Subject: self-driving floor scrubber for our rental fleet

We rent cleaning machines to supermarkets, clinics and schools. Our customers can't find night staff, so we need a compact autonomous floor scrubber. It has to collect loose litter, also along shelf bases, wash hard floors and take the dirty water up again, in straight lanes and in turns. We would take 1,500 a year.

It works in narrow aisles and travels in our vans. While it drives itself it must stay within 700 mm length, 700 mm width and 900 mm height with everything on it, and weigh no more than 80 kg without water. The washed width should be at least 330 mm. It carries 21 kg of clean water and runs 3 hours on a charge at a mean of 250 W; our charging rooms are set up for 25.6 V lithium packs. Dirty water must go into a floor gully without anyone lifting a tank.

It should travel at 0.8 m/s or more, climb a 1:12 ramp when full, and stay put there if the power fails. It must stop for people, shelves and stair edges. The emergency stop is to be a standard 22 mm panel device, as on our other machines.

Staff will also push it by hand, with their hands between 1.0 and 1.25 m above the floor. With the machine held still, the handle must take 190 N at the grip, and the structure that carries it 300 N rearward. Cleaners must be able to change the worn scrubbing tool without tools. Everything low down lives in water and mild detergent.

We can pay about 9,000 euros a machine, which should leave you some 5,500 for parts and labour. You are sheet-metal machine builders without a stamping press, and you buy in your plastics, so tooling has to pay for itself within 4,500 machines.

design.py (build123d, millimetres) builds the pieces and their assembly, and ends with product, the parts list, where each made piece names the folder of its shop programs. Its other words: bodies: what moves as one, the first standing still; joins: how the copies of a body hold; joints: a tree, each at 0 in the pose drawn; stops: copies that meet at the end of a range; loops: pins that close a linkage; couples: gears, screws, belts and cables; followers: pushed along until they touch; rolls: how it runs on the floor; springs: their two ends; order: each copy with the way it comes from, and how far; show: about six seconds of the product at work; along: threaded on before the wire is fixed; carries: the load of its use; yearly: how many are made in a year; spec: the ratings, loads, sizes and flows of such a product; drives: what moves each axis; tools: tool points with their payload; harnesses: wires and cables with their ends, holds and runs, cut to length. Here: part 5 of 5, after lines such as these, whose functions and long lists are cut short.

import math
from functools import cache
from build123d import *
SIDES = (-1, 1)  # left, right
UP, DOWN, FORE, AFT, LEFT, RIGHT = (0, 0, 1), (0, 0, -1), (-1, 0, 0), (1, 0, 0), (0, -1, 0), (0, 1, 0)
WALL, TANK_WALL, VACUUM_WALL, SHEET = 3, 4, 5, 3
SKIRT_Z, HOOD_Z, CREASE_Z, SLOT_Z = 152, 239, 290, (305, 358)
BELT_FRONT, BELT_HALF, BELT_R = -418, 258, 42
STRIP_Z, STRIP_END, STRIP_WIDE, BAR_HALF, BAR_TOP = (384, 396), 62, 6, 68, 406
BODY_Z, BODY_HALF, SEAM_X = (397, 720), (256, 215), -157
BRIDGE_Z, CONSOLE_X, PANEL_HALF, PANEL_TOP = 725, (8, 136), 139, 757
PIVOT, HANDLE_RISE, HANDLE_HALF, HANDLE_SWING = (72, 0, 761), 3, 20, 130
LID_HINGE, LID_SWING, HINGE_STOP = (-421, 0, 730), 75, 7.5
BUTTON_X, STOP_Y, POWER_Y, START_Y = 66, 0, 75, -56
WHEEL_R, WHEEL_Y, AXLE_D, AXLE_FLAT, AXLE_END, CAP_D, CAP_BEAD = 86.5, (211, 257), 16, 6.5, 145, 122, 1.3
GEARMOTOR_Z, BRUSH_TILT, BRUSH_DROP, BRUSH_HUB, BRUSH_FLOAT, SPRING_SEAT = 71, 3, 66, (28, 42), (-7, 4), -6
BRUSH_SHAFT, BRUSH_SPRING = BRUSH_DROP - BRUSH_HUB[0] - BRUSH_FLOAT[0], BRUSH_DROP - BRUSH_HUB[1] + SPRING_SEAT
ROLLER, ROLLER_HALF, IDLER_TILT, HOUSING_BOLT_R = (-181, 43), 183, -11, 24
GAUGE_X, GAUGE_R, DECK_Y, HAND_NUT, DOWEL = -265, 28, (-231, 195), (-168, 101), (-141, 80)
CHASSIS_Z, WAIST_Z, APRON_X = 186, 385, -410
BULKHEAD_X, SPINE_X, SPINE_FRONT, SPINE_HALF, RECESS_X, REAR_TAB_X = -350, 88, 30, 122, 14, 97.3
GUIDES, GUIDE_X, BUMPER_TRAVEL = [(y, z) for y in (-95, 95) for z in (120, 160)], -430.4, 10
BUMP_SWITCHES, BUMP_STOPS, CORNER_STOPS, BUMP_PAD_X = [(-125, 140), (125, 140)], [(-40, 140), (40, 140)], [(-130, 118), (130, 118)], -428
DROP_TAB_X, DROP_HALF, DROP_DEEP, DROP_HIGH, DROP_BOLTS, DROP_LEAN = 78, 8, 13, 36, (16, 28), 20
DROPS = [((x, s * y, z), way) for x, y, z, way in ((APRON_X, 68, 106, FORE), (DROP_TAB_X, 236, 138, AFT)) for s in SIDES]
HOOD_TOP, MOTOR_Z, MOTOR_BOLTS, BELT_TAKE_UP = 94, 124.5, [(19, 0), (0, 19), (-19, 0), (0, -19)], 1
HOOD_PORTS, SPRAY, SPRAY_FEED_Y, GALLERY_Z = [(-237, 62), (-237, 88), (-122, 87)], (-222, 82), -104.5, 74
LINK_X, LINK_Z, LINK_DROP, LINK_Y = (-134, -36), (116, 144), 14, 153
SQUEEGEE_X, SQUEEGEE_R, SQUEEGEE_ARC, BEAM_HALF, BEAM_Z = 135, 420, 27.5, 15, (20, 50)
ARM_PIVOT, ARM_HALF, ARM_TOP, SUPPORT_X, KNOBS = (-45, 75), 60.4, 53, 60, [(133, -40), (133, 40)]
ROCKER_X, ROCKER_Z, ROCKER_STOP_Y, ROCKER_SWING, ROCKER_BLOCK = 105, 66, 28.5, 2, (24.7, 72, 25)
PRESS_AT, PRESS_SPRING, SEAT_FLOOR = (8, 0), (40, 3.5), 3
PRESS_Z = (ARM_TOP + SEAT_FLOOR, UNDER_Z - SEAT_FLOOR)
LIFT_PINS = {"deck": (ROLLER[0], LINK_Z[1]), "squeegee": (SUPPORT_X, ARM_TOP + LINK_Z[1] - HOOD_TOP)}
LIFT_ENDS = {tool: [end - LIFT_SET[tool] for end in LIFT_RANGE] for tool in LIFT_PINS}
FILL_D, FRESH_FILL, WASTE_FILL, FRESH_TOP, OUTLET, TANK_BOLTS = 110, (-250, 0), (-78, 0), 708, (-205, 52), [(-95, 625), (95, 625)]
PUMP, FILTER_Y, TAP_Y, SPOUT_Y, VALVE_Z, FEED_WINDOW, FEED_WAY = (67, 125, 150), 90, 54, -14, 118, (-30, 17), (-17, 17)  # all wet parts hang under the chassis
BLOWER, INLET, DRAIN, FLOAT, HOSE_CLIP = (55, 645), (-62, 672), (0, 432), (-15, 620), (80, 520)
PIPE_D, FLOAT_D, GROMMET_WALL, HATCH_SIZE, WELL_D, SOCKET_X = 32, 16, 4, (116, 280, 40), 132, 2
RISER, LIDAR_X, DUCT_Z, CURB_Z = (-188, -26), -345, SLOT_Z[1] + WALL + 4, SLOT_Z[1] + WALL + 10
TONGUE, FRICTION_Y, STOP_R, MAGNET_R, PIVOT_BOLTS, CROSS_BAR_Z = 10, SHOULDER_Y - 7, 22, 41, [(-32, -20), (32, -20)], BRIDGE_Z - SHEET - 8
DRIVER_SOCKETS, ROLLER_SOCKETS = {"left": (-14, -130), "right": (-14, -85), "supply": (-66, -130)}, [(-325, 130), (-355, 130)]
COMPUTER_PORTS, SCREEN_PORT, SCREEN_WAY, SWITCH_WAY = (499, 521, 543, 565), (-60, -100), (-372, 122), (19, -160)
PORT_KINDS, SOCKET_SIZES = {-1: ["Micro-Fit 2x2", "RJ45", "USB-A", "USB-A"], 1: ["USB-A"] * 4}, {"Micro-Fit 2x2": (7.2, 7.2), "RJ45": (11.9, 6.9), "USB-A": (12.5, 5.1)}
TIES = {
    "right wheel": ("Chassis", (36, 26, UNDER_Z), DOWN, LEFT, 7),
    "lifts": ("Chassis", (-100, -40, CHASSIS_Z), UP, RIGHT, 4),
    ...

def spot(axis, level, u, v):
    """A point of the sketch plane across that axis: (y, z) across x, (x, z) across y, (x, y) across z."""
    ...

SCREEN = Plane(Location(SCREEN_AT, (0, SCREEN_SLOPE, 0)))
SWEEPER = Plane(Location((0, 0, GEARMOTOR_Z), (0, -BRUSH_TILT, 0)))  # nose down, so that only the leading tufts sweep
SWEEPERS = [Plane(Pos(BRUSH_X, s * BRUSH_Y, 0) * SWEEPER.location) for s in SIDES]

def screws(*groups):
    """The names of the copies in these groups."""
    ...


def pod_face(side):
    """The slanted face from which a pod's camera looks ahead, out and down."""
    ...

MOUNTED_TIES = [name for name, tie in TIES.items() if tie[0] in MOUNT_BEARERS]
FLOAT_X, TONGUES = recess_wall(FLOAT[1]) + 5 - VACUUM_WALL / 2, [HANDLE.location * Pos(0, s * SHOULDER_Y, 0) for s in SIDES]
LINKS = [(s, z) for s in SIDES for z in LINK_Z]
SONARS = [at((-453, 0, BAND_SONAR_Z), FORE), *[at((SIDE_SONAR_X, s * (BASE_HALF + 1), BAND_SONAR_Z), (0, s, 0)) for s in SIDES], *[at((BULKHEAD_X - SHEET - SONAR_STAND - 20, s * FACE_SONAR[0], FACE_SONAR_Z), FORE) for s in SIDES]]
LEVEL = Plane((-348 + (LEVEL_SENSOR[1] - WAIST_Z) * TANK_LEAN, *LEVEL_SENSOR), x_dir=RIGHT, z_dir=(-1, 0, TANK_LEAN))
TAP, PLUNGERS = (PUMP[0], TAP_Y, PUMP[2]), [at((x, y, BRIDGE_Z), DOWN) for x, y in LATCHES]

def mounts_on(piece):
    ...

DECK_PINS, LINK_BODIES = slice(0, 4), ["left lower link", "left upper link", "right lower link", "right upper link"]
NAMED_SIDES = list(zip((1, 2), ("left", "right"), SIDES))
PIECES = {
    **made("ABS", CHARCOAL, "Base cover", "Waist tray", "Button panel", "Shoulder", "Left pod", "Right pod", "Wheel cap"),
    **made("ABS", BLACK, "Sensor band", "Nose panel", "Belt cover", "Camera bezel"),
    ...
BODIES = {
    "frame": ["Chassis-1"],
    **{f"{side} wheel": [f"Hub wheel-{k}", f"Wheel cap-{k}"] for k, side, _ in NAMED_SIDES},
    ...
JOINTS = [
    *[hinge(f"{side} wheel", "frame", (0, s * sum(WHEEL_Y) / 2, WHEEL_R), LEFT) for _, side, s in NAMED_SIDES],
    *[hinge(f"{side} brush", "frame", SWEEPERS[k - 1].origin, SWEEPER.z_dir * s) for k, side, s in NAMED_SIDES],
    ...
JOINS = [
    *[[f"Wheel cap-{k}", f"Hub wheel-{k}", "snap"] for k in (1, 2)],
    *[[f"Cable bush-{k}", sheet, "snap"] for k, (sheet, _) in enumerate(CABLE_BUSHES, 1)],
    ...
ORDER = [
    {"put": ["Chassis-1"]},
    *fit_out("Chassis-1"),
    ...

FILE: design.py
# ---- Wiring

# The main board's headers: family, and the net on each pin
HEADERS = {
    "J1": ("XT60", "GND VBAT"),
    "J2": ("Mini-Fit", "V_WHEELS V_WHEELS CANH GND GND CANL"),
    "J3": ("Mini-Fit", "V_ROLLER CANH GND CANL"),
    "J4": ("Mini-Fit", "V_BLOWER CANH GND CANL"),
    "J5": ("Micro-Fit", "V_COMPUTER CANH GND CANL"),
    "J6": ("XH", "DECK_A DECK_B SQUEEGEE_A SQUEEGEE_B"),
    "J7": ("XH", "V_BRUSH_L BRUSH_L V_BRUSH_R BRUSH_R BUMP_L GND BUMP_R GND"),
    "J8": ("PH", "V_AUX PUMP V_AUX VALVE"),
    "J9": ("PH", "+5V SONAR_1 GND +5V SONAR_2 GND +5V SONAR_3 GND"),
    "J10": ("PHD", "+5V SONAR_4 GND +5V EYE_L GND +5V SONAR_5 GND +5V EYE_R GND"),
    "J11": ("PHD", "V_LOGIC STOP_A V_LOGIC STOP_B V_KEY MAIN_COIL GND START START_LAMP GND HANDLE GND FLOAT GND"),
    "J12": ("XH", "V_LOGIC STRIP"),
    "J13": ("PH", "CANH CANL"),
    "J14": ("PH", "+5V LEVEL GND"),
    "J15": ("PH", "+5V DROP_1 GND +5V DROP_2 GND +5V DROP_3 GND +5V DROP_4 GND"),
}
# Rails, all 25.6 V from the pack (30 A fuse; its silicone lead bears 38 A) through relay K1, which the power button closes:
#   V_COMPUTER 4 A: computer (J5), which draws up to 2.3 A with the lidar, the four cameras and the screen
#   V_LOGIC 1.5 A: the stop circuit's coils (J11), light strip (J12), and the 5 V 3 A converter for eyes (J10), sonars (J9, J10), level sensor (J14) and drop sensors (J15)
# and behind relays K2 and K3 in series, whose coils the stop button breaks with one contact each (J11):
#   V_WHEELS 15 A: wheel driver (J2), which feeds both hub motors and their brake coils, and reads their Hall sensors and encoders
#   V_ROLLER 7.5 A: roller driver (J3); V_BLOWER 7.5 A: blower with its own driver (J4); all three are commanded by CAN
#   V_AUX 3 A: lifts on DRV8871 bridges (J6), side brushes (J7), pump and valve (J8) on MOSFETs
# Each side brush has a shunt, by which the controller stops it after a second over 0.8 A, and a resettable fuse of its own that trips at 1.1 A.
# K2 closes first, and K4 charges the drivers through a resistor. K4's coil hangs on K3's contact of the stop button, so that either contact alone cuts the drives.
# The controller reads the voltage behind K2 and K3, and won't start on a welded relay.
# Without V_WHEELS the brakes fall in: 2 x 8 N m hold 185 N, and the filled robot pulls 73 N on a 1:12 ramp.
# The controller reads the bump switches (J7), start button, handle sensor and waste float (J11), fresh level (J14), the pack's gauge (J13)
# and the four drop sensors (J15), where a broken lead reads as a drop. Over floor that the cameras have not seen (starting, turning, reversing)
# the robot keeps to 0.3 m/s, from which it stops in 50 mm.
# Lidar, cameras and screen hang on the computer. Mean watts while scrubbing: blower 90, roller 70, wheels and brakes 45, computer 20, the rest 25.


def header(ref, **more):
    return {ref: {"board": "Main board-1", "ref": ref, **more}}


def terminal(on, point, out, by="lead", **more):
    return {"on": on, "by": by, "at": list(point), "out": list(out), **more}


def spades(on, point, out, row, pitch=7):
    return terminal(on, point, out, "spade 2.8", row=row, pitch=pitch)


def port(side, number):
    return terminal("Computer-1", (BULKHEAD_X - 16, side * 55, COMPUTER_PORTS[number]), (0, side, 0), PORT_KINDS[side][number], row=UP, after="@dry bay")


def sonar_plug(k):
    back = Plane(SONARS[k - 1]).offset(-20)
    return terminal(f"Sonar-{k}", back.origin, -back.z_dir, "JST PH 3", row=list(back.x_dir), keyed="black housing")


def ties(*names):
    return {name: {"tie": f"Tie mount-{MOUNTED_TIES.index(name) + 1}" if name in MOUNTED_TIES else f"{sheet}-1", "at": list(Vector(point) + Vector(side) * (d / 2 + 0.3)), "along": along} for name, (sheet, point, side, along, d) in TIES.items() if name in names}


def fork(point, along):
    return {"at": point, "along": along}


def wires(ref, *branches):
    """A header's pins in turn, to each branch's (end, pins, size, amps)."""
    nets, rows = list(enumerate(HEADERS[ref][1].split(), 1)), []
    for name, pins, size, amps in branches:
        for k in range(1, pins + 1):
            pin, net = nets.pop(0)
            colour = "red" if net[:2] in ("V_", "VB", "+5") else {"GND": "black", "CANH": "yellow", "CANL": "green"}.get(net, ("blue", "white")[k % 2])
            rows.append([net, f"{ref}.{pin}", f"{name}.{k}", *((f"AWG24 {colour}", 0.05) if "CAN" in net else (f"{size} {colour}", amps))])
    return rows


def cable(name, kind, d, after, start, finish, *way, grips=(), **more):
    """A ready-made cable or a hose from end to end."""
    return {"name": name, "after": after, "ends": {"a": start, "b": finish}, "holds": {**ties(*way), **dict(grips)}, "runs": [["a", *way, "b"]], "cables": [{"kind": kind, "d": d, "from": "a", "to": "b", **more}]}


PHASES, HALLS = [("U", "yellow"), ("V", "green"), ("W", "blue")], [("HALL_5V", "red"), ("HALL_0V", "black"), ("HALL_U", "orange"), ("HALL_V", "brown"), ("HALL_W", "white")]
HUB_CORES = [[net, str(k), str(k), *((f"{colour} 1 mm2", 6) if k < 4 else (colour, 0.4 if "BRAKE" in net else 0.05))]
             for k, (net, colour) in enumerate(PHASES + HALLS + [("A", "grey"), ("B", "violet"), ("BRAKE_24V", "pink"), ("BRAKE_0V", "black")], 1)]
HUB_WAYS = [(325, (14, -104, 108), (52, -122, 150), (58, -130, 200), (50, -130, 250), (22, -130, 270), (-8, -130, 252)),
            (170, (4, 100, 118), (30, 62, 168), "right wheel", 325, (37, -14, 174), (38, -50, 154), (52, -78, 152), (58, -85, 200), (50, -85, 250), (22, -85, 270), (-8, -85, 252))]
BASE_WIRED = screws("main board")[0]

HARNESSES = [
    {"name": "Battery lead", "after": BASE_WIRED, "holds": ties("battery"),
     "ends": {**header("J1"), **header("J13"), "dock": terminal("Battery dock-1", (-236, 96, 222), LEFT, row=AFT, pitch=7), "gauge": terminal("Battery dock-1", (-236, 96, 204), LEFT, row=AFT, pitch=3)},
     "runs": [["J1", 225, (-150, -76, 258), (-215, -64, 235), (-243, -30, 195), "battery", 105, "dock"], {"via": ["J13", 225, (-140, -84, 240), (-215, -60, 225), (-240, -30, 195), "battery", 100, "gauge"], "cover": "twisted"}],
     "wires": wires("J1", ("dock", 2, "AWG12 silicone", 25)) + wires("J13", ("gauge", 2, "AWG24", 0.05))},
    {"name": "Wheel supply", "after": BASE_WIRED, "ends": {**header("J2"), "driver": terminal("Wheel driver-1", (*DRIVER_SOCKETS["supply"], 217), UP, "Mini-Fit 2x3", row=RIGHT)},
     "runs": [{"via": ["J2", 260, (-245, -96, 252), (-170, -100, 245), (-95, -125, 262), "driver"], "cover": "twisted"}], "wires": wires("J2", ("driver", 6, "AWG16", 6))},
    *[cable(f"{side.title()} wheel cable", "12x0.14 motor cable", 7, BASE_WIRED, terminal(f"Hub stator-{k}", (0, s * AXLE_END, WHEEL_R), (0, -s, 0)),
            terminal("Wheel driver-1", (*DRIVER_SOCKETS[side], 217), UP, "Mini-Fit 2x6", row=RIGHT, keyed=f"{side} label"), *HUB_WAYS[k - 1], cores=HUB_CORES) for k, side, s in NAMED_SIDES],
    {"name": "Roller supply", "after": BASE_WIRED, "ends": {**header("J3"), "driver": terminal("Roller driver-1", (*ROLLER_SOCKETS[1], 212), UP, "Mini-Fit 2x2", row=RIGHT)},
     "holds": ties("roller"),
     "runs": [{"via": ["J3", 165, (-262, -100, 250), (-265, -55, 225), "roller", 205, (-300, 50, 225), (-348, 112, 256), "driver"], "cover": "twisted"}], "wires": wires("J3", ("driver", 4, "AWG18", 6))},
    {"name": "Roller motor lead", "after": BASE_WIRED,
     "ends": {"motor": terminal("Roller motor-1", (ROLLER[0] - 16, DECK_Y[1] - 115, MOTOR_Z), LEFT), "driver": terminal("Roller driver-1", (*ROLLER_SOCKETS[0], 212), UP, "Mini-Fit 2x4", row=RIGHT)},
     "runs": [{"via": ["motor", 310, (-222, 48, 128), (-268, 54, 148), (-283, 62, 190), (-290, 76, 248), (-312, 110, 262), "driver"], "cover": "braid"}],
     "wires": [[net, f"motor.{k}", f"driver.{k}", *((f"AWG20 silicone {colour}", 5) if k < 4 else (f"AWG26 flex {colour}", 0.05))] for k, (net, colour) in enumerate(PHASES + HALLS, 1)]},
    {"name": "Lifts", "after": BASE_WIRED, "ends": {**header("J6"), "deck": spades("Actuator-1", (ROLLER[0] + 46, 0, 278), AFT, RIGHT), "squeegee": spades("Actuator-2", (SUPPORT_X - 46, 0, 237), FORE, RIGHT)}, "holds": ties("lifts"),
     "runs": [["J6", 165, (-108, -155, 228), (-100, -90, 212), "lifts", 130, (-98, -5, 215), (-100, 0, 266), "deck"], ["lifts", 138, (-80, -10, 200), (-20, 0, 232), "squeegee"]],
     "wires": wires("J6", ("deck", 2, "AWG22", 0.6), ("squeegee", 2, "AWG22", 0.6))},
    {"name": "Sweepers", "after": BASE_WIRED,
     "ends": {**header("J7"), **{f"{side} motor": spades(f"Gearmotor-{k}", spot(SWEEPERS[k - 1], 66, 17, 0), SWEEPER.x_dir, RIGHT) for k, side, _ in NAMED_SIDES},
              **{f"{side} switch": spades(f"Bump switch-{k}", (APRON_X + 25, *BUMP_SWITCHES[k - 1]), AFT, UP, 6) for k, side, _ in NAMED_SIDES}},
     "holds": {**ties("sweepers", "right sweeper"), "fork": fork((-328, -120, 170), DOWN)},
     "runs": [{"via": ["J7", 125, (-308, -140, 235), (-328, -120, 200), "fork"], "cover": "braid"}, ["fork", 135, (-326, -160, 148), (-332, -205, 142), "left motor"], ["fork", 66, (-342, -124, 143), "left switch"],
              ["fork", 120, (-305, -90, 155), "sweepers", 145, (-300, 45, 170), "right sweeper", 155, (-315, 175, 165), (-332, 210, 144), "right motor"], ["right sweeper", 108, (-316, 138, 162), (-348, 128, 142), "right switch"]],
     "wires": wires("J7", ("left motor", 2, "AWG22", 0.5), ("right motor", 2, "AWG22", 0.5), ("left switch", 2, "AWG26", 0.01), ("right switch", 2, "AWG26", 0.01))},
    {"name": "Water", "after": BASE_WIRED, "holds": ties("water"),
     "ends": {**header("J8"), "pump": terminal("Pump-1", Vector(PUMP) + (-66, -10, 14), FORE, row=UP, pitch=3), "valve": terminal("Valve-1", (PUMP[0] - 10, PUMP[1] - 8, VALVE_Z + 6), FORE, row=UP, pitch=2)},
     "runs": [{"via": ["J8", 295, (-122, -95, 238), (-138, -48, 225), (-140, -36, 185), (-135, 0, 165), (-118, 55, 175), "water"], "cover": "sleeve"}, ["water", 105, "pump"], ["water", 170, (-20, 88, 160), (25, 108, 128), "valve"]],
     "wires": wires("J8", ("pump", 2, "AWG24", 0.4), ("valve", 2, "AWG24", 0.15))},
    {"name": "Band sonars", "after": "@band",
     "ends": {**header("J9"), **header("J15"), "front": sonar_plug(1), "left": sonar_plug(2), "right": sonar_plug(3),
              **{f"drop {k}": terminal(f"Drop sensor-{k}", Vector(foot) + Vector(way) * (DROP_DEEP / 2) + Vector(0, 0, DROP_HIGH), UP, row=RIGHT, pitch=1.5) for k, (foot, way) in enumerate(DROPS, 1)}},
     "holds": {**ties("band", "band left", "band right", *[name for name in TIES if "drop" in name]), "nose": fork((-404, 10, 192), RIGHT)},
     "runs": [["J9", 80, (-306, -182, 220), "band", 105, (-378, -170, 194), "band left"], {"via": ["band left", 130, (-403, -60, 193), "nose", 108, (-403, 60, 193), "band right"], "cover": "sleeve"},
              ["band right", 180, (-376, 200, 200), (-330, 212, 209), "right"],
              ["band", 100, (-362, -203, 197), (-325, -216, 209), "left"], ["band left", 140, (-404, -55, 204), (-408, -12, 209), "front"],
              ["J15", 150, (-242, -191, 230), (-295, -194, 220), "band"], ["band left", 110, (-398, -88, 198), (-416, -72, 188), "drop 1"], ["nose", 92, (-414, 58, 186), "drop 2"],
              ["band", 200, (-362, -206, 192), (-310, -216, 196), "left drop front", 118, "left drop middle", 118, "left drop rear", 90, (76, -234, 204), "drop 3"],
              ["band right", 150, (-382, 200, 191), "right drop", 145, (-290, 215, 198), "right drop front", 118, "right drop middle", 118, "right drop rear", 90, (76, 234, 204), "drop 4"]],
     "wires": wires("J9", *[(name, 3, "AWG26", 0.03) for name in ("front", "left", "right")]) + wires("J15", *[(f"drop {k}", 3, "AWG26", 0.03) for k in (1, 2, 3, 4)])},
    {"name": "Face", "after": BASE_WIRED,
     "ends": {**header("J5"), **header("J10"), **header("J12"), **header("J14"), "level": terminal("Level sensor-1", LEVEL.offset(9).origin, LEVEL.z_dir, "JST PH 3", row=RIGHT),
              "computer": port(-1, 0), "strip": terminal("Light strip-1", (BELT_FRONT + 0.5 + STRIP_WIDE, -55, 391), AFT),
              **{f"{side} eye": {"board": f"Eye board-{k}", "ref": "J1"} for k, side, _ in NAMED_SIDES}, "left sonar": sonar_plug(4), "right sonar": sonar_plug(5)},
     "holds": {**ties("face duct", "face", "face across", "face right"), "root": fork((-180, -118, 280), UP), "brow": fork((-380, -95, 570), UP)},
     "runs": [["J5", 70, "root"], ["J10", 80, "root"], ["J12", 110, (-198, -155, 240), "root"], ["J14", 110, (-192, -158, 240), "root"], ["face", 145, (-368, -58, 456), (-378, -40, 425), (-384, -14, 406), "level"],
              {"via": ["root", 230, (-180, -108, 318), (-184, -52, 334), (-196, -24, 360), (-227, -22, 376), "face duct", 185, (-308, -46, 368), (-338, -84, 370), (-366, -82, 398), "face"], "cover": "braid"},
              ["face", 90, (-363, -84, 485), "computer"], ["face", 120, (-372, -70, 458), (-386, -60, 410), "strip"], ["face", 145, (-382, -92, 500), "brow", 120, (-366, -55, 608), "face across", 75, "face right"],
              ["brow", 115, (-372, -122, 588), (-372, -142, 548), "left eye"], ["brow", 135, (-368, -112, 660), "left sonar"],
              ["face right", 145, (-380, 115, 596), (-374, 142, 552), "right eye"], ["face right", 120, (-366, 108, 630), (-370, 114, 672), "right sonar"]],
     "wires": wires("J5", ("computer", 4, "AWG22", 2.3)) + wires("J12", ("strip", 2, "AWG24", 0.35)) + wires("J14", ("level", 3, "AWG26", 0.01)) + [[net + ">DATA" * ("EYE" in net), *rest] for net, *rest in wires(
         "J10", *[(f"{side} {name}", 3, "AWG26", amps) for side in ("left", "right") for name, amps in (("sonar", 0.03), ("eye", 0.2))])]},
    # The buttons' leads hang in loops, so that the panel lifts 60 mm; so does the blower's, which is plugged before it goes in
    {"name": "Console", "after": BASE_WIRED,
     "ends": {**header("J4", keyed="black housing"), **header("J11"), "blower": terminal("Blower-1", (SPINE_X - 14, BLOWER[0], BLOWER[1] - 50), DOWN, "Mini-Fit 2x2", row=RIGHT), "float": terminal("Float switch-1", (FLOAT_X + 8, *FLOAT), AFT, "JST PH 2", row=RIGHT),
              **{name: terminal(f"{name.title()} button-1", (BUTTON_X, y, PANEL_TOP - deep), DOWN, "spring", row=AFT, pitch=4) for name, y, deep in (("stop", STOP_Y, 42), ("power", POWER_Y, 30), ("start", START_Y, 30))},
              "handle": terminal("Handle switch-1", (PIVOT[0] - MAGNET_R, 12 - FRICTION_Y, PIVOT[2] + 2), RIGHT, "JST PH 2", row=AFT)},
     "holds": {**ties("console duct", "console low", "console high"), "root": fork((-140, -90, 290), UP), "top": fork((66, -22, 665), UP)},
     "runs": [["J4", 180, (-245, -128, 250), (-165, -100, 255), "root"], ["J11", 125, (-165, -135, 245), "root"], {"via": ["root", 245, (-150, -78, 322), (-174, -46, 340), (-173, -32, 364), (-149, -34, 376), "console duct", 196, (5, -58, 370), (28, -56, 384), (50, -52, 414), "console low", 125, "console high"], "cover": "braid"},
              {"via": ["console low", 230, (55, -30, 520), (40, 10, 500), (62, 50, 530), "blower"], "cover": "twisted"}, ["console high", 110, (72, -34, 630), "float"], ["console high", 90, "top", 125, (42, -26, 692), (36, -8, 665), (58, -4, 676), "stop"],
              ["top", 150, (42, -34, 700), (36, -75, 700), (60, -80, 698), "start"],
              ["top", 215, (45, 5, 700), (38, 60, 704), (48, 102, 692), (64, 92, 698), "power"], {"via": ["top", 240, (42, -58, 696), (22, -105, 714), (20, -138, 718), (*SWITCH_WAY, 724), (19, -152, 750), "handle"], "cover": "sleeve"}],
     "wires": wires("J4", ("blower", 4, "AWG18", 6)) + wires("J11", *[(name, pins, "AWG24", 0.1) for name, pins in (("stop", 4), ("power", 3), ("start", 3), ("handle", 2), ("float", 2))])},
    cable("Lidar cable", "slim Cat6", 4, BASE_WIRED, terminal("Lidar-1", (LIDAR_X, 0, SLOT_Z[0] - WALL), DOWN), port(-1, 1),
          310, (-322, -8, 272), (-250, -40, 286), (-210, -40, 320), (-208, -39, 360), (-227, -39, 375), "lidar duct", 270, (-340, -98, 372), (-372, -108, 410), (-368, -108, 500), amps=0.3),
    cable("Lower camera cable", "USB cable", 3.5, "@dry bay", terminal("Depth camera-2", (BULKHEAD_X - 50.5, 45, 427), RIGHT, "USB-C", row=AFT), port(1, 0), 125, (-392, 95, 440), (-374, 108, 478), amps=0.7),
    cable("Upper camera cable", "USB cable", 3.5, "@dry bay", terminal("Depth camera-1", (BULKHEAD_X - 30.5, 45, 657), RIGHT, "USB-C", row=AFT), port(1, 3), 140, (-380, 98, 642), (-370, 106, 588), amps=0.7),
    cable("Screen cable", "USB cable", 3.5, "@dry bay", port(1, 2), terminal("Screen-1", spot(SCREEN, -15, *SCREEN_PORT), -SCREEN.z_dir, "USB-C", row=RIGHT),
          135, (-360, 122, 565), "screen", 85, "roof", 290, (-370, 90, 756), (-355, 0, 742), (-348, -70, 732),
          grips={"roof": {"by": "Screen grommet-1", "at": (*SCREEN_WAY, BODY_Z[1] - 1), "along": UP, "after": "Screen grommet-1"}}, amps=1),
    *[cable(f"{side.title()} pod cable", "USB cable", 3, mounts_on("Waist tray")[0], terminal(f"Pod camera-{k}", pod_face(s).offset(-14).origin, -pod_face(s).z_dir, "JST GH 4", row=list(pod_face(s).x_dir)), port(s, 3 - k),
            172, (92, s * 247, 732), (101, s * 245, 706), (96, s * 224, 694), f"{side} pod top", 182, (79, s * 114, 704), (74, s * 109, 680), f"{side} pod spine", 315, (48, s * 98, 420), (28, s * 98, 384), (0, s * 106, 370), f"{side} pod rear",
            250, f"{side} pod front", 255, (-362, s * 130, 378), (-380, s * 126, 420), (-370, s * 122, 505), amps=0.5) for k, side, s in NAMED_SIDES],

    cable("Feed hose", "PU hose", 8, mounts_on("Waist tray")[0], terminal("Outlet strainer-1", (OUTLET[0] + 16, OUTLET[1], WAIST_Z - 13), AFT, "fitting"), terminal("Tap-1", Vector(TAP) - (20, 0, 0), FORE, "fitting"),
          116, "feed duct", 360, (-53, 17, 376), (-24, 17, 360), (*FEED_WAY, 300), (*FEED_WAY, 185), (0, 35, 152)),
    cable("Spray hose", "PU hose", 8, "@pump", terminal("Valve-1", (PUMP[0] - 16, PUMP[1], VALVE_Z), FORE, "fitting"), terminal("Spray elbow-1", (SPRAY[0] + 20, SPRAY_FEED_Y, HOOD_TOP + 12), AFT, "fitting"),
          165, (-10, 122, 128), "spray", 323, (-122, 60, 160), (-105, -24, 148), (-125, -93, 130)),
    cable("Suction hose", "black corrugated PU hose", PIPE_D, "Tank cuff-1", terminal("Squeegee cuff-1", (SQUEEGEE_X, 0, 88), UP, "fitting"),
          terminal("Tank cuff-1", (SQUEEGEE_X, INLET[0], INLET[1] - 58), DOWN, "fitting"), 595, (137, -90, 340)),
]

product = {
    "name": "Compact autonomous floor scrubber",
    "yearly": 1500,
    "pieces": PIECES,
    "bodies": BODIES,
    "joins": JOINS,
    "joints": JOINTS,
    "stops": [
        {"joint": "handle", "at": 0, "between": ["Tongue-1", screws("handle stops")[0]]},
        {"joint": "handle", "at": HANDLE_SWING, "between": ["Tongue-1", screws("handle stops")[0]]},
        *[{"joint": "squeegee roll", "at": s * ROCKER_SWING, "between": ["Rocker-1", "Dowel-2"]} for s in SIDES],
        {"joint": "lid", "at": 0, "between": ["Lid-1", "Waste tank-1"]},
        {"joint": "lid", "at": LID_SWING, "between": ["Hinge leaf-1", "Hinge base-1"]},
        {"joint": "bumper", "at": 0, "between": [screws("guides")[0], "Guide bush-1"]},
        {"joint": "bumper", "at": BUMPER_TRAVEL, "between": ["Bumper-1", "Chassis-1"]},
        *[{"joint": f"{side} brush float", "at": end, "between": [f"Side brush-{k}", f"{stop}-{k}"]} for k, side, _ in NAMED_SIDES for end, stop in zip(BRUSH_FLOAT, ("Brush washer", "Gearmotor shaft"))],
    ],
    "loops": [
        *[{"between": [name, "deck"], "at": [LINK_X[0], s * (LINK_Y - 3), z], "axis": RIGHT} for name, (s, z) in list(zip(LINK_BODIES, LINKS))[1:]],
        *[{"between": [f"{tool} lift", tool], "at": [x, 0, z], "axis": RIGHT} for tool, (x, z) in LIFT_PINS.items()],
    ],
    "couples": [{"follows": "roller rotor", "drive": "roller", "between": ["Motor pulley-1", "Roller pulley-1"], "belt": "Belt-1"}],
    "followers": [{"joint": f"{side} plunger", "between": [f"Bump plunger-{k}", "Bumper-1"], "toward": -1} for k, side, _ in NAMED_SIDES] + [
        {"joint": f"{side} latch", "between": [f"Latch pin-{k}", f"Tongue-{k}"], "toward": 1} for k, side, _ in NAMED_SIDES],
    "springs": [{"copy": "Squeegee spring-1", "from": ["squeegee", [*PRESS_AT, PRESS_Z[0]]], "to": ["frame", [*PRESS_AT, PRESS_Z[1]]]}] + [
        {"copy": f"Bumper spring-{k}", "from": ["bumper", [GUIDE_X, y, z]], "to": ["frame", [APRON_X, y, z]]} for k, (y, z) in enumerate(GUIDES, 1)] + [
        {"copy": f"Brush spring-{k}", "from": [f"{side} brush float", list(SWEEPERS[k - 1].offset(SPRING_SEAT - BRUSH_SPRING).origin)], "to": [f"{side} brush", list(SWEEPERS[k - 1].offset(SPRING_SEAT).origin)]} for k, side, _ in NAMED_SIDES],
    "rolls": {"along": FORE, "wheels": [["left wheel", "Hub wheel-1"], ["right wheel", "Hub wheel-2"], ["caster wheel", "Caster wheel-1"]]},
    "drives": [
        *[{"joint": f"{side} wheel", "by": [f"Hub stator-{k}", f"Hub wheel-{k}"], "rated": 4, "peak": 12, "speed": 660, "brake": True} for k, side, _ in NAMED_SIDES],
        *[{"joint": f"{side} brush", "by": [f"Gearmotor-{k}", f"Gearmotor shaft-{k}"], "rated": 0.4, "peak": 1, "speed": 900} for k, side, _ in NAMED_SIDES],
        {"joint": "roller", "by": ["Roller motor-1", "Roller rotor-1"], "rated": 1.8, "peak": 4, "speed": 4500},
        *[{"joint": f"{tool} lift", "by": [f"Actuator-{k}", f"Actuator rod-{k}"], "rated": 300, "peak": 400, "speed": 10, "brake": True} for k, tool in enumerate(LIFT_PINS, 1)],  # the screws lock themselves
    ],
    "tools": [{"on": "Fresh tank-1", "at": [FRESH_FILL[0], 0, 540], "payload_kg": 21}],
    "carries": [{"on": ["Fresh tank-1"], "newtons": 210}],
    "order": ORDER,
    "harnesses": HARNESSES,
    "show": [
        {"light": True, "seconds": 0.3},
        {"move": {"roll": 500, "left brush": 1440, "right brush": 1440, "roller": 3600}, "seconds": 2, "steady": True},
        {"move": {"deck lift": LIFT_ENDS["deck"][1], "squeegee lift": LIFT_ENDS["squeegee"][1], "handle": HANDLE_SWING}, "seconds": 2.8},
        {"move": {"lid": LID_SWING}, "seconds": 1},
    ],
    # The loads are proof loads on a robot that is held; free and filled, it stands on a slope of 12 degrees.
    "spec": {"size": [635, 620, 825], "grams": 69000, "volts": 25.6, "watts": 250, "run_hours": 3, "loads": [
        {"on": "Cross bar-1", "newtons": 300, "way": AFT, "at": [PIVOT[0], 0, BRIDGE_Z]}, {"joint": "handle", "newtons": 190}], "flows": [
        {"of": "water", "bar": 0.5, "in": [SPRAY[0] + 18, SPRAY_FEED_Y, HOOD_TOP + 12], "out": [SPRAY[0], 0, GALLERY_Z - 1.5], "bore": 1.2},
        {"of": "water", "bar": 0.05, "in": list(Vector(TAP) - (18, 0, 0)), "out": list(Vector(TAP) + (30, SPOUT_Y, 0)), "open": {"tap": 90}, "shut": {"tap": 0}, "bore": 4},
        {"of": "air", "bar": 0.08, "in": [SQUEEGEE_X, INLET[0], INLET[1] - 48], "out": [SPINE_X - 10, *BLOWER], "bore": 15}]},
}
